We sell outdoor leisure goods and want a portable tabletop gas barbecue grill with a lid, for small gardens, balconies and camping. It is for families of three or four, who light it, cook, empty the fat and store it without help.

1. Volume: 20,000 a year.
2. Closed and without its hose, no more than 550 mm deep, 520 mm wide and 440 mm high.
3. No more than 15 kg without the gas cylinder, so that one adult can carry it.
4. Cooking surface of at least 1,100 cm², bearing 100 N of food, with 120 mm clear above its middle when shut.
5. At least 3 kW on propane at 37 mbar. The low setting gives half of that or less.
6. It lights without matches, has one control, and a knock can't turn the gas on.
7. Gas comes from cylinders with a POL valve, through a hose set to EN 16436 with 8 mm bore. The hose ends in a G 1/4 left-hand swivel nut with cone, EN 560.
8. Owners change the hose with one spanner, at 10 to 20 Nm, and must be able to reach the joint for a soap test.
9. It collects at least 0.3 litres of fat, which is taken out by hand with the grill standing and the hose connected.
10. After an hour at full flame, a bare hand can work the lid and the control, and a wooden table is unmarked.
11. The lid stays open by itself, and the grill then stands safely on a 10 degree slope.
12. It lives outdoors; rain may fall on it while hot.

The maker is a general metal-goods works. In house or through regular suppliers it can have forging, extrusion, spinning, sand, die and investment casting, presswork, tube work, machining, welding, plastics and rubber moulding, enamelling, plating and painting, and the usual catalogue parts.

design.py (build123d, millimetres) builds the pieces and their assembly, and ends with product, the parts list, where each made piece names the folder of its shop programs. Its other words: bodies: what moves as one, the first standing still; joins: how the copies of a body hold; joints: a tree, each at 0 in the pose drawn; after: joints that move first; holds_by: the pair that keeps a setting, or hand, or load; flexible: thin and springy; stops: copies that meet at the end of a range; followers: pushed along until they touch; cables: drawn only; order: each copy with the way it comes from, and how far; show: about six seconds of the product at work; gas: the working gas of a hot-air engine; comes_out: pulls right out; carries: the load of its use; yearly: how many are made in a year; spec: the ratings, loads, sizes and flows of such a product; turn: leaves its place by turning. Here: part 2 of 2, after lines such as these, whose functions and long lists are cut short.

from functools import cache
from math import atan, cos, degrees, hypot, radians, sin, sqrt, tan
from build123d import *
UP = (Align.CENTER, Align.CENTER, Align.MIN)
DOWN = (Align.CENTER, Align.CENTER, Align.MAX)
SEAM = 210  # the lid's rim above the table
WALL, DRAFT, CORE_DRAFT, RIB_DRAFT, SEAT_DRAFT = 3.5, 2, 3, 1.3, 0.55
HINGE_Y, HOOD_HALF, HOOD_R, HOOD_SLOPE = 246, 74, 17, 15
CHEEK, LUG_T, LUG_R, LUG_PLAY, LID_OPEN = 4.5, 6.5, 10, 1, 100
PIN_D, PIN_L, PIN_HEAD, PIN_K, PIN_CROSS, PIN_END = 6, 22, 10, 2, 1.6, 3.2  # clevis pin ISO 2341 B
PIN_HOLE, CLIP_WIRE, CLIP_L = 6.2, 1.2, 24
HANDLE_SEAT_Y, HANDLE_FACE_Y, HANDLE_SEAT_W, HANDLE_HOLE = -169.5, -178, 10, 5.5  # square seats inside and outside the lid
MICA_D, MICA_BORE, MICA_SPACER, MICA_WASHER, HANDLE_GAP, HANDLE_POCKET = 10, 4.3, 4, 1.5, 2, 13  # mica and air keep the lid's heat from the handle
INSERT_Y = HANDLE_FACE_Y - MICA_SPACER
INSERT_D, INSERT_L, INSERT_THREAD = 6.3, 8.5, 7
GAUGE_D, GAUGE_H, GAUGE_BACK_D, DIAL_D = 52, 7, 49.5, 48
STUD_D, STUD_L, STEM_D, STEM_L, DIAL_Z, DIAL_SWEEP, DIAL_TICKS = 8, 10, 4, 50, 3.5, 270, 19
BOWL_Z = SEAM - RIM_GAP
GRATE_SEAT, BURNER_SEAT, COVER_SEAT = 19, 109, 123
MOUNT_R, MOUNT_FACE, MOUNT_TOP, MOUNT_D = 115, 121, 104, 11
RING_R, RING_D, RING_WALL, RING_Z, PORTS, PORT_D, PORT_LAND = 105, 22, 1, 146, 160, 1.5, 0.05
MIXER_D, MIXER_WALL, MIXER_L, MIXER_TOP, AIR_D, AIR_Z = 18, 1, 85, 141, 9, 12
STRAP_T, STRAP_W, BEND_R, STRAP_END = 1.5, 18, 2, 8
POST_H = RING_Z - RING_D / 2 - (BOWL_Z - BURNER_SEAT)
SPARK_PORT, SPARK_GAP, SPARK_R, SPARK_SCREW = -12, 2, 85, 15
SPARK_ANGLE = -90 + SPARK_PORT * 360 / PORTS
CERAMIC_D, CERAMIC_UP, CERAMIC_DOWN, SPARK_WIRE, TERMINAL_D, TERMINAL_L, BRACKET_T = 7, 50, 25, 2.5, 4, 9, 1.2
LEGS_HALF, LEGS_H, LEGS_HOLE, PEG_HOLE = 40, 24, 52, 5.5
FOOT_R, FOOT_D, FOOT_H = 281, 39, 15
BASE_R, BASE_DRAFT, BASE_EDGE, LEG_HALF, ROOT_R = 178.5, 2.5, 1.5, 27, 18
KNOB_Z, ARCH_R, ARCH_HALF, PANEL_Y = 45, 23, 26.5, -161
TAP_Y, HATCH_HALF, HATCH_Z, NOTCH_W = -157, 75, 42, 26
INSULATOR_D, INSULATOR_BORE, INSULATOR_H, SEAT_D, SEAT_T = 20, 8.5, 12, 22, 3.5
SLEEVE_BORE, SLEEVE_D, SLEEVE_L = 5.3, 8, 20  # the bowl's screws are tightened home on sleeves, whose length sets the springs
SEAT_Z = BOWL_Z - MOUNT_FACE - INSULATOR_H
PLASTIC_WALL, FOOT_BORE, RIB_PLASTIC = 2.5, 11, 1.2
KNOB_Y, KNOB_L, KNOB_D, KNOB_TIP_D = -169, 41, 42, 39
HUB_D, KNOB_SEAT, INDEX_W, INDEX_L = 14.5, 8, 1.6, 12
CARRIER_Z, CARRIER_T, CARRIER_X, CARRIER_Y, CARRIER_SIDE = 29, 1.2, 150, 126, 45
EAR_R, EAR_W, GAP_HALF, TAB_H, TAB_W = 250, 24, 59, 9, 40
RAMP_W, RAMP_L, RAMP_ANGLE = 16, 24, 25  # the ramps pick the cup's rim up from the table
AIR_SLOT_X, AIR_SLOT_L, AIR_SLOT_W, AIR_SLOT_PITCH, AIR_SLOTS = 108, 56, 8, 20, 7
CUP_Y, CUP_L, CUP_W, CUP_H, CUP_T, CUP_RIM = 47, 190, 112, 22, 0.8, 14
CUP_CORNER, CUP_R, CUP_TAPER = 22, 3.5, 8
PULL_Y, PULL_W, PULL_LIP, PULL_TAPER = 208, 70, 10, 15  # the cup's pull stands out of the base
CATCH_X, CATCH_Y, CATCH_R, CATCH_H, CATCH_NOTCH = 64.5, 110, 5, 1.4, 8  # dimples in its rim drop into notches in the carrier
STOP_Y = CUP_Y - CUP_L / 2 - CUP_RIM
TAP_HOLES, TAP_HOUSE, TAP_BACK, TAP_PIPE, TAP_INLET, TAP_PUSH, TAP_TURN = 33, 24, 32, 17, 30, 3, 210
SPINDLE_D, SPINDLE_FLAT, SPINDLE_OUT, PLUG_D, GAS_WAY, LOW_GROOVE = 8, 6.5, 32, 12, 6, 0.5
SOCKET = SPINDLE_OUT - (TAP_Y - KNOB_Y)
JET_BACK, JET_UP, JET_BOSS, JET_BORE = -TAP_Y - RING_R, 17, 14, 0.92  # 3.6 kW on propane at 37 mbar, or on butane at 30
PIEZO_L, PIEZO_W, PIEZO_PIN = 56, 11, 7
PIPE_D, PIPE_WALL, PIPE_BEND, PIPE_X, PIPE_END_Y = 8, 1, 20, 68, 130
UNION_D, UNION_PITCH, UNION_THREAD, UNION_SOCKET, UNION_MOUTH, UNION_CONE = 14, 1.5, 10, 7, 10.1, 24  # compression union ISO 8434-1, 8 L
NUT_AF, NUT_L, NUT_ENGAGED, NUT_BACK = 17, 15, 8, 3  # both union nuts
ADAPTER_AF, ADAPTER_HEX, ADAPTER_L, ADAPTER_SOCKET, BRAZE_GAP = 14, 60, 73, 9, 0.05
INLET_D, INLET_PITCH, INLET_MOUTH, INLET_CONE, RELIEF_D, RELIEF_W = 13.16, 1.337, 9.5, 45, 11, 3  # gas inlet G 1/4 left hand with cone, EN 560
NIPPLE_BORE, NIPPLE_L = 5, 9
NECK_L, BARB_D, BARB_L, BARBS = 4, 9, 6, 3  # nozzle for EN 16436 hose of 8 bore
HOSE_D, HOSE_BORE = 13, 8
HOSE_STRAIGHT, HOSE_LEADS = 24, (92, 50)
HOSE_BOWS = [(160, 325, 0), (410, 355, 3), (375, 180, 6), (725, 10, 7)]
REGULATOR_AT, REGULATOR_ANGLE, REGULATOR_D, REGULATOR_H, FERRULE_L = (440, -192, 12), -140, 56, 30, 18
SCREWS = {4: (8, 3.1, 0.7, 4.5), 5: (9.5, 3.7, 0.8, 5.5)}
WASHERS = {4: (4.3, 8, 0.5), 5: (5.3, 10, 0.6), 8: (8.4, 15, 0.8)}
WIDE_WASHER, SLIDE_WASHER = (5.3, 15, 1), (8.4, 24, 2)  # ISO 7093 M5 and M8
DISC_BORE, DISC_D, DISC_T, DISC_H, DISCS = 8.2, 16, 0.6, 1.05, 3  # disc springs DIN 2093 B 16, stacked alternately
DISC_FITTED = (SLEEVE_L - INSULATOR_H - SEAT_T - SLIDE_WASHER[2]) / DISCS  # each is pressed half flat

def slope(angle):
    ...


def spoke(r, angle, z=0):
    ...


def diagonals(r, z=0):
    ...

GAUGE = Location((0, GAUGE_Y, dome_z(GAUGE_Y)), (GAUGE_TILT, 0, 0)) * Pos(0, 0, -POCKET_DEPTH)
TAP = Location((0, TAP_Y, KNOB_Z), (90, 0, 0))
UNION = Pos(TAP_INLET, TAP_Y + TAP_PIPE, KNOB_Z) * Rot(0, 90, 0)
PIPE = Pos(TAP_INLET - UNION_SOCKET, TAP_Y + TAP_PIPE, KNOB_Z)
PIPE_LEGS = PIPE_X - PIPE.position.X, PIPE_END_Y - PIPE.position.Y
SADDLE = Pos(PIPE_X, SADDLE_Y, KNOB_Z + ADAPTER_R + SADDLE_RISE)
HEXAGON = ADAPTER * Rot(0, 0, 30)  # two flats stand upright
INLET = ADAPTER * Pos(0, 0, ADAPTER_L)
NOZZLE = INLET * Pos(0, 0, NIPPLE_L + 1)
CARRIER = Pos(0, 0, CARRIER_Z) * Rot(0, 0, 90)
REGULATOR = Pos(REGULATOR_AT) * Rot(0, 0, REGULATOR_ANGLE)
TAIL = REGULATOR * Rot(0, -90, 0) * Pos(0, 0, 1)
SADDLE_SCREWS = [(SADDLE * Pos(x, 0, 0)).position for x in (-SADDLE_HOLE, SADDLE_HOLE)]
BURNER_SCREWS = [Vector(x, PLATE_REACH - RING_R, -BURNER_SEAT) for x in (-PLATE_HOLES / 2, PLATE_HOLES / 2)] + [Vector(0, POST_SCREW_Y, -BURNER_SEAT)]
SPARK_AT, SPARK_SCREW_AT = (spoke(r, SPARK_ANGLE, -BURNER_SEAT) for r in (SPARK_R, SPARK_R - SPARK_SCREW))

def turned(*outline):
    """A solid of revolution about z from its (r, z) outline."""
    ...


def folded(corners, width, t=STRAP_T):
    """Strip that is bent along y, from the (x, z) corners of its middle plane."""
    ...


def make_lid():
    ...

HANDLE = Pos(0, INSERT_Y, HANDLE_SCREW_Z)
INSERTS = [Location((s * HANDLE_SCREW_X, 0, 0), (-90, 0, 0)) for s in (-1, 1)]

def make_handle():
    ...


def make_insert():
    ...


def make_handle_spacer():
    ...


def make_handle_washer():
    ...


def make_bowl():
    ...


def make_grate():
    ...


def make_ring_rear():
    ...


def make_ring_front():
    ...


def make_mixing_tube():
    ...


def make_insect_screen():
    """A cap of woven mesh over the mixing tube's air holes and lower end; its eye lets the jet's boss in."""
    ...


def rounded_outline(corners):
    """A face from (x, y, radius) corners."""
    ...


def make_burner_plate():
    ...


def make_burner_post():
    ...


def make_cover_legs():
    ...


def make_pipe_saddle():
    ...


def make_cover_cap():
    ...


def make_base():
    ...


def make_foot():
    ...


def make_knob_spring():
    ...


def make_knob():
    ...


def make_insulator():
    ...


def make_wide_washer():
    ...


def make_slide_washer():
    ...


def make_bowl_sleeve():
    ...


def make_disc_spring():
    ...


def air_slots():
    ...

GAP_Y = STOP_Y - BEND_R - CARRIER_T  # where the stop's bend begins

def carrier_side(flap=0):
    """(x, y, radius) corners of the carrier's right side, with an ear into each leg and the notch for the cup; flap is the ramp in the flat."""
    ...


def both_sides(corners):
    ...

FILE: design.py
def make_carrier():
    t = CARRIER_T
    knee = Vector(CARRIER_Y + (BEND_R + t / 2) * slope(RAMP_ANGLE / 2), -t / 2)
    ramp = [(CARRIER_Y - 1, -t / 2), knee, knee + spoke(RAMP_L, -RAMP_ANGLE)]
    tab = [(GAP_Y - 1, -t / 2), (STOP_Y - t / 2, -t / 2), (STOP_Y - t / 2, TAB_H - t)]
    with BuildPart() as carrier:
        with BuildSketch():
            add(rounded_outline(both_sides(carrier_side())))
            with Locations(*air_slots()):  # secondary air
                SlotOverall(AIR_SLOT_L, AIR_SLOT_W, mode=Mode.SUBTRACT)
            with Locations(*diagonals(EAR_R)):
                Circle(SCREWS[4][3] / 2, mode=Mode.SUBTRACT)
        extrude(amount=-t)
        with GridLocations(2 * GAP_HALF + RAMP_W, 0, 2, 1):
            add(folded(ramp, RAMP_W, t).rotate(Axis.Z, 90))
        add(folded(tab, TAB_W, t).rotate(Axis.Z, 90))  # the cup's stop
    return carrier.part

def cup_outline(out=0):
    """(x, y, radius) corners of the cup's rim with its pull; out gives a blank that is so much larger."""
    x, y, corner = CUP_W / 2 + CUP_RIM + out, CUP_L / 2 + CUP_RIM + out, CUP_CORNER + CUP_RIM + out
    pull, end = PULL_W / 2 + out / 2, PULL_Y - CUP_Y + PULL_LIP + out
    return both_sides([(x, -y, corner), (x, y, CUP_CORNER), (pull, y, CUP_RIM - 2), (pull, end, 0)])


@cache
def cup_form(inset=0):
    """All that lies above the cup's underside, whose rim is on z = 0; inset gives all above its upper side."""
    shift, reach, lip = inset * slope(45 - CUP_TAPER / 2), CUP_L, PULL_Y - CUP_Y + inset * slope(45 - PULL_TAPER / 2)
    with BuildPart() as form:
        with BuildSketch(Plane.YZ) as side:  # the rim, and the pull's lip
            Polygon((-reach, CUP_H), (-reach, inset), (lip, inset), (lip + CUP_H * slope(PULL_TAPER), inset - CUP_H), (reach, inset - CUP_H), (reach, CUP_H), align=None)
            fillet(side.vertices().sort_by_distance((lip, inset, 0))[0], CUP_R + inset)
        extrude(amount=CUP_W, both=True)
        with BuildSketch(Plane.XY.offset(inset)):
            RectangleRounded(CUP_W - 2 * shift, CUP_L - 2 * shift, CUP_CORNER - shift)
        well = extrude(amount=-CUP_H, taper=CUP_TAPER)
        fillet(well.edges().group_by(Axis.Z)[0], CUP_R + CUP_T - inset)
        fillet(form.faces().filter_by(Plane.XY).sort_by(Axis.Z)[-2].inner_wires()[0].edges(), CUP_R + inset)
        with Locations(*[(s * CATCH_X, CATCH_Y - CUP_Y, CATCH_R - CATCH_H) for s in (-1, 1)]):
            Sphere(CATCH_R - inset, rotation=(90, 0, 0))
    return form.part


def make_grease_cup():
    with BuildPart() as cup:
        with BuildSketch(Plane.XY.offset(2 * CUP_T)):
            add(rounded_outline(cup_outline()))
        extrude(amount=-2 * CUP_H)
        with Locations((0, PULL_Y - CUP_Y, -PULL_LIP)):  # the lip's trimmed edge
            Box(CUP_W, 3 * PULL_LIP, 2 * CUP_H, align=DOWN, mode=Mode.SUBTRACT)
        add(cup_form(), mode=Mode.INTERSECT)
        add(cup_form(CUP_T), mode=Mode.SUBTRACT)
    return cup.part


def make_feed_pipe():
    with BuildPart() as pipe:
        with BuildLine():
            FilletPolyline((0, 0), (PIPE_LEGS[0], 0), PIPE_LEGS, radius=PIPE_BEND)
        with BuildSketch(Plane.YZ):
            Circle(PIPE_D / 2)
            Circle(PIPE_D / 2 - PIPE_WALL, mode=Mode.SUBTRACT)
        sweep()
    return pipe.part


def hexagon_bar(af, length, *outline):
    """Hexagon bar that is turned to an (r, z) outline."""
    with BuildPart() as bar:
        with BuildSketch(Plane.XY.offset(min(z for _, z in outline))):
            RegularPolygon(af / 2, 6, major_radius=False)
        extrude(amount=length)
        add(turned(*outline), mode=Mode.INTERSECT)
    return bar.part


def union_nut(d, *flange):
    """A union nut about its stud's end face; flange is the (r, z) outline that draws the joint tight."""
    flat, back = NUT_AF / 2 - 0.3, NUT_L - NUT_ENGAGED
    return hexagon_bar(NUT_AF, NUT_L, (d / 2, -NUT_ENGAGED), (flat, -NUT_ENGAGED), (flat + 2, 1.2 - NUT_ENGAGED), (flat + 2, back - 1.2), (flat, back), (flange[0][0], back), *flange)


def make_pipe_nut():
    return union_nut(UNION_D, (PIPE_D / 2 + 0.2, NUT_BACK + 1), (PIPE_D / 2 + 2.2, NUT_BACK - 1), (UNION_D / 2, NUT_BACK - 1))


def make_pipe_olive():
    r, mouth = PIPE_D / 2, UNION_MOUTH / 2
    return turned((r, -3), (mouth - 3 * slope(UNION_CONE / 2), -3), (mouth, 0), (mouth, 1), (r + 1.7, 1), (r + 1.7, NUT_BACK - 0.5), (r + 0.2, NUT_BACK + 1), (r, NUT_BACK + 1))


def barb_outline(start):
    """(r, z) along a hose nozzle from its shoulder; each barb has a back of 30 degrees and a short land."""
    root, crest = HOSE_BORE / 2, BARB_D / 2
    outline = [(root, start)]
    for k in range(BARBS):
        z = start + NECK_L + k * BARB_L
        outline += [(root, z), (crest, z + (crest - root) / slope(30)), (crest, z + 1.5), (root, z + BARB_L - 1)]
    return outline


def make_hose_adapter():
    flat, socket, bore, r = ADAPTER_AF / 2 - 0.5, PIPE_D / 2 + BRAZE_GAP, GAS_WAY / 2, INLET_D / 2
    start, lead = ADAPTER_HEX + RELIEF_W, 1
    return hexagon_bar(ADAPTER_AF, ADAPTER_L, (socket, 0), (flat, 0), (flat + 2, 2), (flat + 2, ADAPTER_HEX - 2), (flat, ADAPTER_HEX),
                       (RELIEF_D / 2, ADAPTER_HEX), (RELIEF_D / 2, start), (r, start), (r, ADAPTER_L - lead), (r - lead, ADAPTER_L),
                       (INLET_MOUTH / 2, ADAPTER_L), (bore, ADAPTER_L - (INLET_MOUTH / 2 - bore) / slope(INLET_CONE / 2)),
                       (bore, ADAPTER_SOCKET + (socket - bore) / slope(59)), (socket, ADAPTER_SOCKET))


def make_hose_nipple():
    """The hose's end: a cone that seals in the inlet, a collar for the swivel nut, and barbs."""
    mouth, bore, barbs = INLET_MOUTH / 2, NIPPLE_BORE / 2, barb_outline(NIPPLE_L)
    return turned((bore, -3.5), (mouth - 3.5 * slope(INLET_CONE / 2), -3.5), (mouth, 0), (mouth, 1), (RELIEF_D / 2, 1), (RELIEF_D / 2, NUT_BACK), (HOSE_BORE / 2, NUT_BACK),
                  *barbs[1:], (bore, barbs[-1][1]))


def make_hose_nut():
    return union_nut(INLET_D, (BARB_D / 2 + 0.1, NUT_BACK), (INLET_D / 2, NUT_BACK))

def make_tap_body():
    with BuildPart() as body:
        with BuildSketch():  # front plate, with two M4 threads
            SlotOverall(TAP_HOLES + 10, 9)
        extrude(amount=-6)
        with Locations((0, 0, -1)):
            Cylinder(TAP_HOUSE / 2, TAP_BACK - 1, align=DOWN)
            Cylinder(JET_BOSS / 2 - 1, JET_BACK - 1, align=DOWN)
        with Locations(Location((0, 0, -JET_BACK), (-90, 0, 0)) * Pos(0, 0, -JET_BOSS / 2)):  # the mixing tube slips over this
            Cylinder(JET_BOSS / 2, JET_UP + JET_BOSS / 2, align=UP)
        with Locations(Location((TAP_INLET, 0, -TAP_PIPE), (0, 90, 0))):  # inlet, with the union's cone
            socket, mouth = PIPE_D / 2 + 0.1, UNION_MOUTH / 2
            Cylinder(UNION_D / 2, TAP_INLET, align=DOWN)
            add(turned((0, 0), (mouth, 0), (socket, (socket - mouth) / slope(UNION_CONE / 2)), (socket, -UNION_SOCKET),
                       (GAS_WAY / 2, -UNION_SOCKET), (GAS_WAY / 2, -TAP_INLET), (0, -TAP_INLET)), mode=Mode.SUBTRACT)
        with Locations((0, TAP_HOUSE / 2 + PIEZO_W / 2 - 1, -TAP_PIPE + 4)):  # piezo striker and its terminal
            Box(PIEZO_L, PIEZO_W, PIEZO_W)
            Cylinder(1.2, PIEZO_L / 2 + PIEZO_PIN, align=UP, rotation=(0, -90, 0))
        chamfer(body.edges().filter_by(GeomType.CIRCLE).sort_by_distance((0, JET_UP, -JET_BACK))[0], 1.5)  # leads the mixing tube on
        with Locations((0, 0, -4)):
            Cylinder(PLUG_D / 2 + 0.05, TAP_PIPE + 2, align=DOWN, mode=Mode.SUBTRACT)
            Cylinder(2, JET_BACK - 2, align=DOWN, mode=Mode.SUBTRACT)
        with Locations(Location((0, JET_UP, -JET_BACK), (-90, 0, 0))):
            Cylinder(2.5, JET_UP, align=DOWN, mode=Mode.SUBTRACT)
            Cylinder(3, 6, align=DOWN, mode=Mode.SUBTRACT)
        with GridLocations(TAP_HOLES, 0, 2, 1):
            Cylinder(2, 6, align=DOWN, mode=Mode.SUBTRACT)
        Cylinder(SPINDLE_D / 2 + 0.1, 5, align=DOWN, mode=Mode.SUBTRACT)
    return body.part


def make_tap_plug():
    with BuildPart() as plug:
        with Locations((0, 0, -4)):
            Cylinder(PLUG_D / 2, TAP_PIPE + 2, align=DOWN)
            Cylinder(SPINDLE_D / 2 + 0.05, 4.5 + TAP_PUSH, align=DOWN, mode=Mode.SUBTRACT)
        with Locations((0, 0, -TAP_PIPE)):
            Cylinder(1.5, PLUG_D, align=UP, rotation=(90, 0, 0), mode=Mode.SUBTRACT)  # full flame
            with Locations((0, 0, 2)):
                Cylinder(2, TAP_PIPE, align=DOWN, mode=Mode.SUBTRACT)
        with BuildSketch(Plane.YZ):  # the groove that feeds the low flame
            with Locations((-PLUG_D / 2, -TAP_PIPE)):
                Circle(LOW_GROOVE)
        revolve(axis=-Axis.Z, revolution_arc=TAP_TURN - 90, mode=Mode.SUBTRACT)
    return plug.part


def make_tap_spindle():
    with BuildPart() as spindle:
        with Locations((0, 0, -8)):
            Cylinder(SPINDLE_D / 2, SPINDLE_OUT + 8, align=UP)
        chamfer(spindle.edges().group_by(Axis.Z)[-1], 0.5)
        with Locations((0, SPINDLE_FLAT - SPINDLE_D / 2, SPINDLE_OUT)):
            Box(SPINDLE_D, SPINDLE_D, 22, align=(Align.CENTER, Align.MIN, Align.MAX), mode=Mode.SUBTRACT)
    return spindle.part

def make_jet():
    with BuildPart() as jet:
        Cylinder(3, 4.5, align=DOWN)
        with BuildSketch():
            RegularPolygon(3.5, 6, major_radius=False)
        extrude(amount=2.5)
        with Locations((0, 0, 2.5)):
            Cone(3.2, 2.1, 1, align=UP)
        add(turned((0, -4.5), (1.5, -4.5), (1.5, 1), (JET_BORE / 2, 2), (JET_BORE / 2, 3.5), (0, 3.5)), mode=Mode.SUBTRACT)
    return jet.part


def make_electrode_ceramic():
    r, w = CERAMIC_D / 2, SPARK_WIRE / 2 + 0.03
    return turned((w, -CERAMIC_DOWN), (r, -CERAMIC_DOWN), (r, BRACKET_T), (r + 1.5, BRACKET_T), (r + 1.5, BRACKET_T + 4), (r, BRACKET_T + 4), (r, CERAMIC_UP), (w, CERAMIC_UP))


def make_electrode_wire():
    top = POST_H + RING_D + SPARK_GAP + SPARK_WIRE / 2
    with BuildPart() as wire:
        with BuildLine():
            FilletPolyline((0, 0, -CERAMIC_DOWN), (0, 0, top), (RING_R - SPARK_R, 0, top), radius=3)
        with BuildSketch(Plane.XY.offset(-CERAMIC_DOWN)):
            Circle(SPARK_WIRE / 2)
        sweep()
        with Locations((0, 0, -CERAMIC_DOWN)):
            Cylinder(TERMINAL_D / 2, TERMINAL_L, align=DOWN)
    return wire.part


def make_electrode_bracket():
    with BuildPart() as bracket:
        with BuildSketch():
            SlotCenterPoint((-SPARK_SCREW / 2, 0), (0, 0), 12)
            Circle(CERAMIC_D / 2, mode=Mode.SUBTRACT)
            with Locations((-SPARK_SCREW, 0)):
                Circle(4.3 / 2, mode=Mode.SUBTRACT)
        extrude(amount=BRACKET_T)
    return bracket.part


def make_gauge_case():
    with BuildPart() as case:
        add(turned((0, -STEM_L), (STEM_D / 2, -STEM_L), (STEM_D / 2, -STUD_L), (STUD_D / 2, -STUD_L), (STUD_D / 2, 0), (GAUGE_BACK_D / 2, 0),
                   (GAUGE_D / 2, DIAL_Z), (GAUGE_D / 2, GAUGE_H), (DIAL_D / 2, GAUGE_H), (DIAL_D / 2, DIAL_Z - 1), (0, DIAL_Z - 1)))
        fillet(case.edges().group_by(Axis.Z)[-1].sort_by(SortBy.RADIUS)[-1], 1.2)
    return case.part


def make_gauge_dial():
    with BuildPart() as dial:
        Cylinder(DIAL_D / 2, 1, align=DOWN)
        Hole(1.05)
        with PolarLocations(DIAL_D / 2 - 4, DIAL_TICKS, 90 - DIAL_SWEEP / 2, DIAL_SWEEP, endpoint=True):
            Box(4, 0.5, 0.4, mode=Mode.SUBTRACT)
    return dial.part


def make_gauge_pointer():
    with BuildPart() as pointer:
        with BuildSketch(Plane.XY.offset(0.6)):
            Polygon((-4, -0.9), (DIAL_D / 2 - 6, -0.3), (DIAL_D / 2 - 6, 0.3), (-4, 0.9), align=None)
            Circle(2)
        extrude(amount=0.5)
        Cylinder(1, 1.9)
    return pointer.part


def make_gauge_glass():
    with BuildPart() as glass:
        Cylinder(DIAL_D / 2, 1.5, align=DOWN)
    return glass.part


def make_gauge_nut():
    with BuildPart() as nut:
        with BuildSketch():
            RegularPolygon(13 / 2, 6, major_radius=False)
            Circle(STUD_D / 2, mode=Mode.SUBTRACT)
        extrude(amount=4)
    return nut.part


def make_hinge_pin():
    with BuildPart() as pin:
        Cylinder(PIN_D / 2, PIN_L, align=DOWN)
        Cylinder(PIN_HEAD / 2, PIN_K, align=UP)
        chamfer(pin.edges().group_by(Axis.Z)[0] + pin.edges().group_by(Axis.Z)[-1], 0.8)
        with Locations((0, 0, PIN_END - PIN_L)):
            Cylinder(PIN_CROSS / 2, 2 * PIN_D, rotation=(0, 90, 0), mode=Mode.SUBTRACT)
    return pin.part


def make_r_clip():
    grip, loop, bend, y = (PIN_D + CLIP_WIRE) / 2 + 0.05, 2.4 * CLIP_WIRE, 2 * CLIP_WIRE, 3.2 * CLIP_WIRE
    x = sqrt((grip + bend) ** 2 - y ** 2)
    back = -x - sqrt((bend + loop) ** 2 - (y - loop) ** 2)
    f, g, tip = loop / (loop + bend), grip / (grip + bend), CLIP_L + back - loop - CLIP_WIRE / 2
    with BuildPart() as clip:
        with BuildLine():
            Line((tip, 0), (back, 0))
            a = TangentArc((back, 0), (back + f * (-x - back), loop + f * (y - loop)), tangent=(-1, 0))
            b = TangentArc(a @ 1, (-g * x, g * y), tangent=a % 1)
            c = TangentArc(b @ 1, (g * x, g * y), tangent=b % 1)
            TangentArc(c @ 1, (x + 0.77 * bend, y - 0.64 * bend), tangent=c % 1)
        with BuildSketch(Plane((tip, 0, 0), z_dir=(-1, 0, 0))):
            Circle(CLIP_WIRE / 2)
        sweep()
    return clip.part


def make_screw(d, length):
    head, k = SCREWS[d][:2]
    with BuildPart() as screw:
        Cylinder(head / 2, k, align=UP)
        fillet(screw.edges().group_by(Axis.Z)[-1], 0.55 * k)
        Cylinder(d / 2, length, align=DOWN)
        chamfer(screw.edges().group_by(Axis.Z)[0], 0.12 * d)
        with BuildSketch(Plane.XY.offset(k)):  # cross recess
            Rectangle(d, d / 5)
            Rectangle(d / 5, d)
        extrude(amount=-0.6 * k, mode=Mode.SUBTRACT)
    return screw.part


def make_washer(d):
    bore, outside, t = WASHERS[d]
    with BuildPart() as washer:
        with BuildSketch():
            Circle(outside / 2)
            Circle(bore / 2, mode=Mode.SUBTRACT)
            with PolarLocations(outside / 2, 8):  # the teeth are drawn flat
                Rectangle(d / 2, d / 4, mode=Mode.SUBTRACT)
        extrude(amount=t)
    return washer.part


def make_hose():
    start, end = ((place * Pos(0, 0, HOSE_STRAIGHT)).position for place in (NOZZLE, TAIL))
    leave, arrive = ((place * Pos(0, 0, HOSE_STRAIGHT + lead)).position for place, lead in zip((NOZZLE, TAIL), HOSE_LEADS))
    with BuildPart() as hose:
        with BuildLine():
            Line(NOZZLE.position, start)
            Bezier(start, leave, *HOSE_BOWS, arrive, end)
            Line(end, TAIL.position)
        with BuildSketch(Plane(NOZZLE)):
            Circle(HOSE_D / 2)
            Circle(HOSE_BORE / 2, mode=Mode.SUBTRACT)
        sweep()
    return hose.part.moved(NOZZLE.inverse())


def make_ferrule():
    with BuildPart() as ferrule:
        with BuildSketch(Plane.XY.offset(1)):
            Circle(HOSE_D / 2 + 0.6)
            Circle(HOSE_D / 2 - 0.2, mode=Mode.SUBTRACT)
        extrude(amount=FERRULE_L)
    return ferrule.part


def make_regulator():
    """Diaphragm housing between a hose nozzle and a POL nipple (CGA 510) with its nut."""
    r, low, barbs = REGULATOR_D / 2, -REGULATOR_AT[2], barb_outline(0)
    with BuildPart() as regulator:
        with Locations((r + 8, 0, low)):
            add(turned((0, 0), (r - 6, 0), (r - 3, 19), (r, 19), (r, 23), (r - 4, 23), (r - 14, REGULATOR_H), (0, REGULATOR_H)))
        with Locations(Rot(0, -90, 0)):
            add(turned((0, -16), (7, -16), (7, 0), *barbs, (0, barbs[-1][1])))
        with Locations(Pos(2 * r, 0, 0) * Rot(0, 90, 0)):
            add(turned((0, 0), (7, 0), (7, 28), (11.2, 28), (11.2, 42), (8, 42), (9, 48), (5.5, 56), (0, 56)))
        with BuildSketch(Plane.YZ.offset(2 * r + 16)):
            RegularPolygon(11.5, 6, major_radius=False)
        extrude(amount=12)
        Cylinder(NIPPLE_BORE / 2, 5 * REGULATOR_D, rotation=(0, 90, 0), mode=Mode.SUBTRACT)
    return regulator.part


LID, BOWL, FLIP = Pos(0, 0, SEAM), Pos(0, 0, BOWL_Z), Rot(180, 0, 0)
DIAL = LID * GAUGE * Pos(0, 0, DIAL_Z)
ELECTRODE = BOWL * Pos(SPARK_AT) * Rot(0, 0, SPARK_ANGLE)
PINS = [LID * Pos(s * HOOD_HALF, HINGE_Y, 0) * Rot(0, s * 90, 0) * Rot(0, 0, 90 + s * 90) for s in (-1, 1)]
KNOB = TAP * Pos(0, 0, TAP_Y - KNOB_Y)

# Where the washers lie
TAP_SEATS = [TAP * Pos(s * TAP_HOLES / 2, 0, TAP_Y - PANEL_Y) for s in (-1, 1)]
SADDLE_SEATS = [Pos(p - (0, 0, STRAP_T)) * FLIP for p in SADDLE_SCREWS]
CARRIER_SEATS = [Pos(p) * FLIP for p in diagonals(EAR_R, CARRIER_Z - CARRIER_T)]
BOWL_SEATS = [Pos(p) * FLIP for p in diagonals(MOUNT_R, SEAT_Z - SEAT_T)]
SLEEVE_ENDS = [BOWL * Pos(p) * FLIP for p in diagonals(MOUNT_R, -MOUNT_FACE - SLEEVE_L)]
BURNER_SEATS = [BOWL * Pos(p + (0, 0, STRAP_T)) for p in BURNER_SCREWS]
ELECTRODE_SEAT = ELECTRODE * Pos(-SPARK_SCREW, 0, BRACKET_T)
HANDLE_SEATS = [LID * HANDLE * place * Pos(0, 0, HANDLE_SEAT_Y - INSERT_Y) for place in INSERTS]
GAUGE_SEAT = LID * GAUGE * Pos(0, 0, -WALL) * FLIP
ON_M4, ON_M5, ON_M8, ON_WIDE, ON_SLIDE = (Pos(0, 0, t) for _, _, t in (*WASHERS.values(), WIDE_WASHER, SLIDE_WASHER))
DISC_STACK = [Pos(0, 0, k * DISC_FITTED) * (Pos(0, 0, DISC_H) * FLIP if k % 2 else Pos()) for k in range(DISCS)]

if __name__ == "__main__":
    foot, insulator, insert, pin, clip, ferrule = make_foot(), make_insulator(), make_insert(), make_hinge_pin(), make_r_clip(), make_ferrule()
    m4x8, m4x10, m4x20, m5x12, m5x30 = (make_screw(*size) for size in ((4, 8), (4, 10), (4, 20), (5, 12), (5, 30)))
    washer4, wide_washer, disc, spacer, mica = make_washer(4), make_wide_washer(), make_disc_spring(), make_handle_spacer(), make_handle_washer()
    washer5, slide_washer, sleeve = make_washer(5), make_slide_washer(), make_bowl_sleeve()
    assembly = Compound(children=[
        Pos() * make_base(),  # Base-1
        *[Pos(p) * foot for p in diagonals(FOOT_R)],  # Foot
        *[Pos(p) * FLIP * m5x12 for p in diagonals(FOOT_R, FOOT_H - PLASTIC_WALL)],  # Foot screw
        TAP * make_tap_body(),  # Tap body-1
        TAP * make_tap_plug(),  # Tap plug-1
        TAP * make_tap_spindle(),  # Tap spindle-1
        Pos(0, -RING_R, KNOB_Z + JET_UP) * make_jet(),  # Jet-1
        *[seat * washer4 for seat in TAP_SEATS],  # Tap washer
        *[seat * ON_M4 * m4x10 for seat in TAP_SEATS],  # Tap screw
        KNOB * make_knob(),  # Knob-1
        KNOB * Pos(0, 0, SOCKET - KNOB_SEAT) * make_knob_spring(),  # Knob spring-1
        PIPE * make_feed_pipe(),  # Feed pipe-1
        UNION * make_pipe_olive(),  # Pipe olive-1
        UNION * make_pipe_nut(),  # Pipe nut-1
        HEXAGON * make_hose_adapter(),  # Hose adapter-1
        SADDLE * FLIP * make_pipe_saddle(),  # Pipe saddle-1
        *[seat * washer4 for seat in SADDLE_SEATS],  # Saddle washer
        *[seat * ON_M4 * m4x8 for seat in SADDLE_SEATS],  # Saddle screw
        CARRIER * make_carrier(),  # Carrier-1
        *[seat * washer4 for seat in CARRIER_SEATS],  # Carrier washer
        *[seat * ON_M4 * m4x8 for seat in CARRIER_SEATS],  # Carrier screw
        CARRIER * Pos(0, CUP_Y, 0) * make_grease_cup(),  # Grease cup-1
        *[Pos(p) * insulator for p in diagonals(MOUNT_R, SEAT_Z)],  # Insulator
        *[end * FLIP * sleeve for end in SLEEVE_ENDS],  # Bowl sleeve
        *[seat * slide_washer for seat in BOWL_SEATS],  # Slide washer
        *[seat * ON_SLIDE * layer * disc for layer in DISC_STACK for seat in BOWL_SEATS],  # Bowl spring
        *[end * wide_washer for end in SLEEVE_ENDS],  # Bowl washer
        *[end * ON_WIDE * washer5 for end in SLEEVE_ENDS],  # Bowl lock washer
        *[end * ON_WIDE * ON_M5 * m5x30 for end in SLEEVE_ENDS],  # Bowl screw
        BOWL * make_bowl(),  # Bowl-1
        Pos(0, 0, RING_Z) * Rot(0, 0, 180) * make_ring_front(),  # Burner ring front-1
        Pos(0, 0, RING_Z) * make_ring_rear(),  # Burner ring rear-1
        Pos(0, -RING_R, MIXER_TOP - MIXER_L) * make_mixing_tube(),  # Mixing tube-1
        Pos(0, -RING_R, MIXER_TOP - MIXER_L) * make_insect_screen(),  # Insect screen-1
        BOWL * Pos(0, -RING_R, -BURNER_SEAT) * make_burner_plate(),  # Burner plate-1
        BOWL * Pos(BURNER_SCREWS[2]) * Rot(0, 0, 90) * make_burner_post(),  # Burner post-1
        *[seat * washer4 for seat in BURNER_SEATS],  # Burner washer
        *[seat * ON_M4 * m4x8 for seat in BURNER_SEATS],  # Burner screw
        BOWL * Pos(0, 0, -COVER_SEAT) * make_cover_legs(),  # Cover legs-1
        BOWL * Pos(0, 0, LEGS_H - COVER_SEAT) * FLIP * make_cover_cap(),  # Cover cap-1
        ELECTRODE * make_electrode_ceramic(),  # Electrode ceramic-1
        ELECTRODE * make_electrode_wire(),  # Electrode wire-1
        ELECTRODE * make_electrode_bracket(),  # Electrode bracket-1
        ELECTRODE_SEAT * washer4,  # Electrode washer-1
        ELECTRODE_SEAT * ON_M4 * m4x8,  # Electrode screw-1
        BOWL * Pos(0, 0, -GRATE_SEAT) * make_grate(),  # Grate-1
        LID * make_lid(),  # Lid-1
        LID * HANDLE * make_handle(),  # Handle-1
        *[LID * HANDLE * place * insert for place in INSERTS],  # Handle insert
        *[LID * HANDLE * place * spacer for place in INSERTS],  # Handle spacer
        *[seat * mica for seat in HANDLE_SEATS],  # Handle washer
        *[seat * Pos(0, 0, MICA_WASHER) * m4x20 for seat in HANDLE_SEATS],  # Handle screw
        LID * GAUGE * make_gauge_case(),  # Thermometer case-1
        DIAL * make_gauge_dial(),  # Thermometer dial-1
        DIAL * Rot(0, 0, 90 + DIAL_SWEEP / 2) * make_gauge_pointer(),  # Thermometer pointer-1
        LID * GAUGE * Pos(0, 0, GAUGE_H) * make_gauge_glass(),  # Thermometer glass-1
        GAUGE_SEAT * make_washer(STUD_D),  # Thermometer washer-1
        GAUGE_SEAT * ON_M8 * make_gauge_nut(),  # Thermometer nut-1
        *[place * pin for place in PINS],  # Hinge pin
        *[place * Pos(0, 0, PIN_END - PIN_L) * clip for place in PINS],  # Hinge clip
        INLET * make_hose_nipple(),  # Hose nipple-1
        INLET * make_hose_nut(),  # Hose nut-1
        NOZZLE * make_hose(),  # Hose-1
        *[place * ferrule for place in (NOZZLE, TAIL)],  # Ferrule
        REGULATOR * make_regulator(),  # Regulator-1
    ])


def made(folder, material, finish):
    return {"folder": folder, "material": material, "finish": finish}


def bought(name, material, finish, grams, *threads):
    return {"bought": name, "material": material, "finish": finish, "grams": grams, **({"threads": list(threads)} if threads else {})}


def thread(male, d, pitch, start, end):
    return {"male": male, "d": d, "pitch": pitch, "from": list(start), "to": list(end)}


def screws(size):
    return {"bought": f"ISO7045 {size}", "material": "stainless steel 304", "finish": "stainless steel"}


def washers(size, grams):
    return bought(f"toothed lock washer DIN 6797 A {size}, stainless A2", "stainless steel 304", "stainless steel", grams)


def copies(name, count):
    return [f"{name}-{k + 1}" for k in range(count)]


def put(names, way, travel):
    return {"put": names, "from": list(way), "travel": travel}


def fasten(name, count, way, travel):
    return [put(copies(f"{name} {kind}", count), way, travel) for kind in ("washer", "screw")]


STEEL, BRIGHT = "stainless steel 304", "stainless steel"
TAP_UNIT = "barbecue gas tap with piezo igniter, push and turn, spindle 8, 8 mm compression inlet M14x1.5, 3.6 kW"
SPARK_UNIT = "bracket spark electrode, ceramic 7 x 75, wire set in high-temperature cement, tip reach 20, M4 screw"

GAUGE_UNIT = "bimetal barbecue thermometer 52, 0 to 360 C, borosilicate window, M8 stud"
ABOVE, BELOW, FRONT, REAR, LEFT = (0, 0, 1), (0, 0, -1), (0, -1, 0), (0, 1, 0), (-1, 0, 0)
GAUGE_AXIS, TAIL_AXIS = (Plane(place).z_dir for place in (GAUGE, TAIL))
TAP_PARTS = ["Tap body-1", "Tap plug-1", "Tap spindle-1"]
GAUGE_PARTS = ["Thermometer case-1", "Thermometer dial-1", "Thermometer glass-1"]
CUP_OUT = BASE_R - STOP_Y + CUP_RIM  # until it is clear of the base
CUP_LIFT = degrees(atan((HATCH_Z - CARRIER_Z - CUP_T) / (BASE_R - STOP_Y)))  # until the pull meets the hatch's top
LEAD_FROM = (TAP * Pos(-PIEZO_L / 2 - PIEZO_PIN, TAP_HOUSE / 2 + PIEZO_W / 2 - 1, 4 - TAP_PIPE)).position
LEAD_TO = (ELECTRODE * Pos(0, 0, -CERAMIC_DOWN - TERMINAL_L)).position

product = {
    "name": "Portable tabletop gas barbecue",
    "yearly": 20000,
    "pieces": {
        "Lid": made("lid", "aluminium A380", "#c4c4c4 paint"),
        "Bowl": made("bowl", "aluminium A380", "#c4c4c4 paint"),
        "Base": made("base", "aluminium A380", "#858585 paint"),
        "Handle": made("handle", "bakelite", "#505050 plastic"),
        "Knob": made("knob", "PA6-GF30", "#5a5a5a plastic"),
        "Foot": made("foot", "PA6", "#555555 plastic"),
        "Grate": made("grate", "cast iron", "black paint"),
        "Burner ring front": made("ring_front", STEEL, BRIGHT),
        "Burner ring rear": made("ring_rear", STEEL, BRIGHT),
        "Mixing tube": made("mixing_tube", STEEL, BRIGHT),
        "Burner plate": made("burner_plate", STEEL, BRIGHT),
        "Burner post": made("burner_post", STEEL, BRIGHT),
        "Cover cap": made("cover_cap", STEEL, BRIGHT),
        "Cover legs": made("cover_legs", STEEL, BRIGHT),
        "Pipe saddle": made("pipe_saddle", STEEL, BRIGHT),
        "Carrier": made("carrier", "galvanised steel DX51D", "zinc steel"),
        "Grease cup": made("grease_cup", STEEL, BRIGHT),
        "Feed pipe": made("feed_pipe", STEEL, BRIGHT),
        "Pipe olive": bought("compression olive for 8 mm tube, ISO 8434-1", "brass", "brass", 1.6),
        "Pipe nut": bought("union nut M14x1.5 for 8 mm tube, ISO 8434-1", "brass", "brass", 15, thread(False, UNION_D, UNION_PITCH, (0, 0, -NUT_ENGAGED), (0, 0, NUT_BACK - 1))),
        "Hose adapter": {**made("hose_adapter", "brass C360", "brass"), "threads": [thread(True, INLET_D, INLET_PITCH, (0, 0, ADAPTER_L), (0, 0, ADAPTER_HEX + RELIEF_W))]},
        "Tap body": bought(TAP_UNIT, "aluminium", "aluminium", 110,
                           thread(True, UNION_D, UNION_PITCH, (TAP_INLET, 0, -TAP_PIPE), (TAP_INLET - UNION_THREAD, 0, -TAP_PIPE)),
                           thread(False, 6, 0.75, (0, JET_UP, -JET_BACK), (0, JET_UP - 6, -JET_BACK)),
                           *[thread(False, 4, 0.7, (s * TAP_HOLES / 2, 0, 0), (s * TAP_HOLES / 2, 0, -6)) for s in (-1, 1)]),
        "Tap plug": bought(TAP_UNIT, "brass", "brass", 14),

        "Tap spindle": bought(TAP_UNIT, "steel", "zinc steel", 14),
        "Knob spring": {**bought("barbed D spring insert for knobs, spindle 8 x 6.5", "stainless spring steel 301", BRIGHT, 0.5), "flexible": True},
        "Jet": bought("gas jet M6x0.75, 0.92 mm", "brass", "brass", 1.6, thread(True, 6, 0.75, (0, 0, -4.5), (0, 0, 0))),
        "Insect screen": bought("pressed cap of woven stainless mesh, 1 mm openings, 0.4 mm wire, for 18 mm tube", STEEL, BRIGHT, 2.7),
        "Electrode ceramic": bought(SPARK_UNIT, "alumina ceramic", "white glazed ceramic", 10),
        "Electrode wire": bought(SPARK_UNIT, "heat-resisting steel", BRIGHT, 4.5),
        "Electrode bracket": bought(SPARK_UNIT, STEEL, BRIGHT, 2.7),
        "Thermometer case": bought(GAUGE_UNIT, STEEL, BRIGHT, 30, thread(True, STUD_D, 1.25, (0, 0, 0), (0, 0, -STUD_L))),
        "Thermometer dial": bought(GAUGE_UNIT, "aluminium", "white paint", 4),
        "Thermometer pointer": bought(GAUGE_UNIT, "aluminium", "aluminium", 0.1),
        "Thermometer glass": bought(GAUGE_UNIT, "borosilicate glass", "clear", 6),  # bears rain on the hot lid
        "Thermometer nut": {"bought": "ISO4035 M8", "material": STEEL, "finish": BRIGHT},
        "Thermometer washer": washers("M8", 0.6),
        "Insulator": bought("steatite spacer 20 x 8.5 x 12", "steatite ceramic", "white glazed ceramic", 8.3),
        "Handle insert": bought("knurled brass moulding insert M4, blind, 6.3 x 8.5", "brass", "brass", 1.5, thread(False, 4, 0.7, (0, 0, 0), (0, 0, -INSERT_THREAD))),
        "Handle spacer": bought("mica laminate spacer 10 x 4.3 x 4, for 500 C", "mica laminate", "#77736c plastic", 0.55),
        "Handle washer": bought("mica laminate washer 10 x 4.3 x 1.5, for 500 C", "mica laminate", "#77736c plastic", 0.2),
        "Bowl washer": bought("large washer ISO7093 M5, 15 x 1, stainless A2", STEEL, BRIGHT, 1.2),
        "Bowl lock washer": washers("M5", 0.23),
        "Bowl sleeve": bought("round spacer M5 x 20, bore 5.3, outside 8, stainless A2", STEEL, BRIGHT, 4.5),
        "Slide washer": bought("large washer ISO7093 M8, 24 x 2, stainless A2", STEEL, BRIGHT, 6.3),
        # The springs hold the clamp to about 270 N, whatever the screws' torque, so that the slide washers move as the bowl grows
        "Bowl spring": {**bought("disc spring DIN 2093 B, 16 x 8.2 x 0.6, 410 N, stainless", "stainless spring steel 301", BRIGHT, 0.7), "flexible": True},
        "Hinge pin": bought("clevis pin ISO2341 B 6 x 22, 1.6 mm cross hole, stainless A2", STEEL, BRIGHT, 6),
        "Hinge clip": {**bought("R-clip 1.2 mm, for 6 mm pin, stainless A2", "stainless spring steel 301", BRIGHT, 0.5), "flexible": True},
        "Hose": bought("LPG hose EN 16436, 8 x 13, 900 long", "rubber NBR", "#686060 rubber", 95),
        "Hose nipple": bought("cone nipple EN 560 for G1/4 nut, 8 mm hose", "brass", "brass", 11),
        "Hose nut": bought("swivel nut G1/4 left hand, EN 560", "brass", "brass", 16, thread(False, INLET_D, INLET_PITCH, (0, 0, -NUT_ENGAGED), (0, 0, NUT_BACK))),
        "Ferrule": bought("crimp ferrule for 13 mm hose", STEEL, BRIGHT, 4),
        "Regulator": bought("LPG regulator EN 16129, propane 37 mbar, POL inlet, 8 mm nozzle", "zinc", "grey paint", 260),
        "Foot screw": screws("M5x12"),  # bought with a locking patch on the thread
        "Bowl screw": screws("M5x30"),  # tightened to 3 Nm, with a threadlocker for 340 C
        "Handle screw": screws("M4x20"), "Tap screw": screws("M4x10"),
        **{f"{name} screw": screws("M4x8") for name in ("Saddle", "Carrier", "Burner", "Electrode")},
        # Their teeth also cut the coats, so that the spark returns from burner through bowl and base to the tap
        **{f"{name} washer": washers("M4", 0.11) for name in ("Tap", "Saddle", "Carrier", "Burner", "Electrode")},
    },
    "bodies": {
        "frame": ["Base-1"],
        "lid": ["Lid-1", "Handle-1", *GAUGE_PARTS, "Thermometer washer-1", "Thermometer nut-1", *[f"Handle {kind}-{k}" for kind in ("insert", "spacer", "washer", "screw") for k in (1, 2)]],
        "pointer": ["Thermometer pointer-1"],
        "plug": ["Tap plug-1"],
        "knob": ["Tap spindle-1", "Knob spring-1", "Knob-1"],
        "cup": ["Grease cup-1"],
    },
    "joins": [
        ["Burner ring front-1", "Burner ring rear-1", "weld"],  # laser, so that the narrow bead keeps clear of the ports
        ["Mixing tube-1", "Burner ring front-1", "weld"],  # TIG, gas-tight all round
        ["Insect screen-1", "Mixing tube-1", "crimp"],  # its collar is squeezed onto the tube
        ["Burner plate-1", "Mixing tube-1", "weld"], ["Burner post-1", "Burner ring rear-1", "weld"],  # TIG
        ["Cover legs-1", "Cover cap-1", "weld"],  # two spot welds
        ["Knob spring-1", "Knob-1", "press"],  # barbed
        ["Knob spring-1", "Tap spindle-1", "press"],  # a sprung grip that pulls off by hand
        ["Pipe olive-1", "Feed pipe-1", "crimp"],  # the nut closes it on the pipe
        ["Feed pipe-1", "Hose adapter-1", "solder"],  # silver brazed by torch, in a jig that sets the flats square to the pipe's bend
        ["Grate-1", "Bowl-1", "rests"], ["Cover legs-1", "Bowl-1", "rests"],
        *[["Handle-1", name, "overmould"] for name in copies("Handle insert", 2)],
        *[[f"Hinge clip-{k}", f"Hinge pin-{k}", "snap"] for k in (1, 2)],
        *[[name, "Hose-1", "crimp"] for name in ("Hose nipple-1", "Regulator-1", *copies("Ferrule", 2))],  # each ferrule squeezes the hose onto its barbs
        ["Electrode wire-1", "Electrode ceramic-1", "glue"],  # ceramic cement, as bought
        ["Electrode ceramic-1", "Electrode bracket-1", "crimp"],
    ],
    "joints": [
        {"name": "lid", "type": "hinge", "on": "frame", "moves": "lid", "at": [0, HINGE_Y, SEAM], "axis": [-1, 0, 0], "range": [0, LID_OPEN], "holds_by": "hand"},  # falls shut, or leans past centre on its stop
        {"name": "gas", "type": "hinge", "on": "frame", "moves": "plug", "at": list(TAP.position), "axis": FRONT, "range": [0, TAP_TURN], "after": {"push": TAP_PUSH}},  # only leaving off needs the push
        {"name": "push", "type": "slide", "on": "plug", "moves": "knob", "at": list(TAP.position), "axis": REAR, "range": [0, TAP_PUSH]},
        {"name": "heat", "type": "hinge", "on": "lid", "moves": "pointer", "at": list(DIAL.position), "axis": list(-GAUGE_AXIS), "range": [0, DIAL_SWEEP], "holds_by": "load"},
        {"name": "cup", "type": "turn-slide", "on": "frame", "moves": "cup", "at": [-STOP_Y, 0, CARRIER_Z], "axis": LEFT, "about": REAR,
         "range": {"slide": [0, CUP_OUT], "turn": [0, CUP_LIFT]}, "comes_out": True, "holds_by": ["Grease cup-1", "Carrier-1"]},
    ],
    "followers": [{"joint": "cup.turn", "between": ["Grease cup-1", "Carrier-1"], "toward": -1}],  # the cup tilts a little as its dimples ride out of their notches
    "stops": [
        {"joint": "lid", "at": 0, "between": ["Lid-1", "Bowl-1"]},
        {"joint": "lid", "at": LID_OPEN, "between": ["Lid-1", "Bowl-1"]},
        {"joint": "cup.slide", "at": 0, "between": ["Grease cup-1", "Carrier-1"]},
    ],
    # The igniter's silicone lead; it is plugged on from below before the carrier goes on
    "cables": [{"d": 2.5, "finish": "white rubber", "through": [["frame", list(LEAD_FROM), LEFT], ["frame", [-49, -110, 50], [0.3, 1, -0.3]], ["frame", list(LEAD_TO), [0, 0, 1]]]}],
    "order": [
        {"put": ["Base-1"]},
        {"group": "gas train", "steps": [  # the nut stays loose until the saddle has set the adapter
            {"put": ["Feed pipe-1"]}, put(["Hose adapter-1"], REAR, 20), put(["Pipe nut-1"], LEFT, 20), put(["Pipe olive-1"], LEFT, 20), put(TAP_PARTS, LEFT, 40), put(["Jet-1"], ABOVE, 15)]},
        {"put": ["@gas train"], "path": [[0, SPINDLE_OUT + 3, 0], [0, 0, -80]]},
        *fasten("Tap", 2, FRONT, 40),
        put(["Pipe saddle-1"], BELOW, 70), *fasten("Saddle", 2, BELOW, 75),
        {"group": "knob", "steps": [{"put": ["Knob-1"]}, put(["Knob spring-1"], REAR, 25)]},
        put(["@knob"], FRONT, 30),
        {"group": "burner", "steps": [
            {"put": ["Burner ring front-1"]}, put(["Burner ring rear-1"], REAR, 20),
            put(["Mixing tube-1"], BELOW, 20), put(["Burner plate-1"], BELOW, 60), put(["Burner post-1"], BELOW, 20)]},
        {"group": "cover", "steps": [{"put": ["Cover cap-1"]}, put(["Cover legs-1"], BELOW, 20)]},
        {"group": "firebox", "steps": [
            {"put": ["Bowl-1"]},
            put(["@burner"], ABOVE, 170), *fasten("Burner", 3, ABOVE, 130),
            put(["Electrode ceramic-1", "Electrode wire-1", "Electrode bracket-1"], ABOVE, 160), *fasten("Electrode", 1, ABOVE, 130),
            put(["Insect screen-1"], BELOW, 40)]},
        put(copies("Insulator", 4), ABOVE, 30), put(["@firebox"], ABOVE, 60), put(copies("Bowl sleeve", 4), BELOW, 90),
        {"put": copies("Slide washer", 4), "path": [[0, 0, -10], [5, 0, 0], [0, 0, -80]]},  # past the feed pipe
        *[put(copies("Bowl spring", 4 * DISCS)[4 * k:4 * k + 4], BELOW, 90) for k in range(DISCS)],
        *[put(copies(f"Bowl {kind}", 4), BELOW, 90) for kind in ("washer", "lock washer", "screw")],
        put(["Carrier-1"], BELOW, 50), *fasten("Carrier", 4, BELOW, 40),
        put(copies("Foot", 4), BELOW, 20), put(copies("Foot screw", 4), BELOW, 30),
        {"put": ["Grease cup-1"], "path": [[0, 0, 2 * CATCH_H], [-280, 0, 0]]},
        put(["@cover"], ABOVE, 150), put(["Grate-1"], ABOVE, 50),
        {"group": "handle", "steps": [{"put": ["Handle-1"]}, put(copies("Handle insert", 2), REAR, 20)]},  # the handle is moulded over them
        {"group": "top", "steps": [
            {"put": ["Lid-1"]},
            put([*GAUGE_PARTS, "Thermometer pointer-1"], GAUGE_AXIS, 70), *[put([f"Thermometer {name}-1"], -GAUGE_AXIS, 60) for name in ("washer", "nut")],
            put(copies("Handle spacer", 2), FRONT, 30), put(["@handle"], FRONT, 70), *fasten("Handle", 2, REAR, 30)]},
        put(["@top"], ABOVE, 50),
        put(["Hinge pin-1"], (-1, 0, 0), 30), put(["Hinge pin-2"], (1, 0, 0), 30), put(copies("Hinge clip", 2), BELOW, 30),
        {"group": "hose set", "steps": [  # crimped and tested by its supplier; the owner screws it on
            {"put": ["Hose-1"]}, put(["Ferrule-1"], FRONT, 30), put(["Hose nut-1"], FRONT, 30), put(["Hose nipple-1"], FRONT, 45),
            put(["Ferrule-2"], -TAIL_AXIS, 30), put(["Regulator-1"], -TAIL_AXIS, 30)]},
        put(["@hose set"], REAR, 20),
    ],
    "show": [
        {"move": {"lid": LID_OPEN}, "seconds": 1.5},
        {"move": {"push": TAP_PUSH}, "seconds": 0.4},
        {"move": {"gas": 90}, "seconds": 0.8},
        {"move": {"push": 0}, "seconds": 0.3},
        {"move": {"lid": 0}, "seconds": 1.3},
        {"move": {"heat": 190}, "seconds": 1},
        {"move": {"gas": TAP_TURN}, "seconds": 0.7},
    ],
    "carries": [{"on": ["Grate-1"], "newtons": 100}],
    "spec": {
        "size": [None, None, 395],
        "grams": 13000,
        "mates": [["Hose adapter-1", "G1/4"]],
        "hot": {"Burner ring front-1": 450, "Burner ring rear-1": 450, "Burner post-1": 300},
        "flows": [{"of": "propane", "bar": 0.037, "in": list((REGULATOR * Pos(REGULATOR_D + 52, 0, 0)).position),
                   "out": [0, RING_R, RING_Z + RING_D / 2 - RING_WALL / 2], "open": {"gas": 90}, "shut": {"gas": 0}, "bore": 0.9}],
    },
}
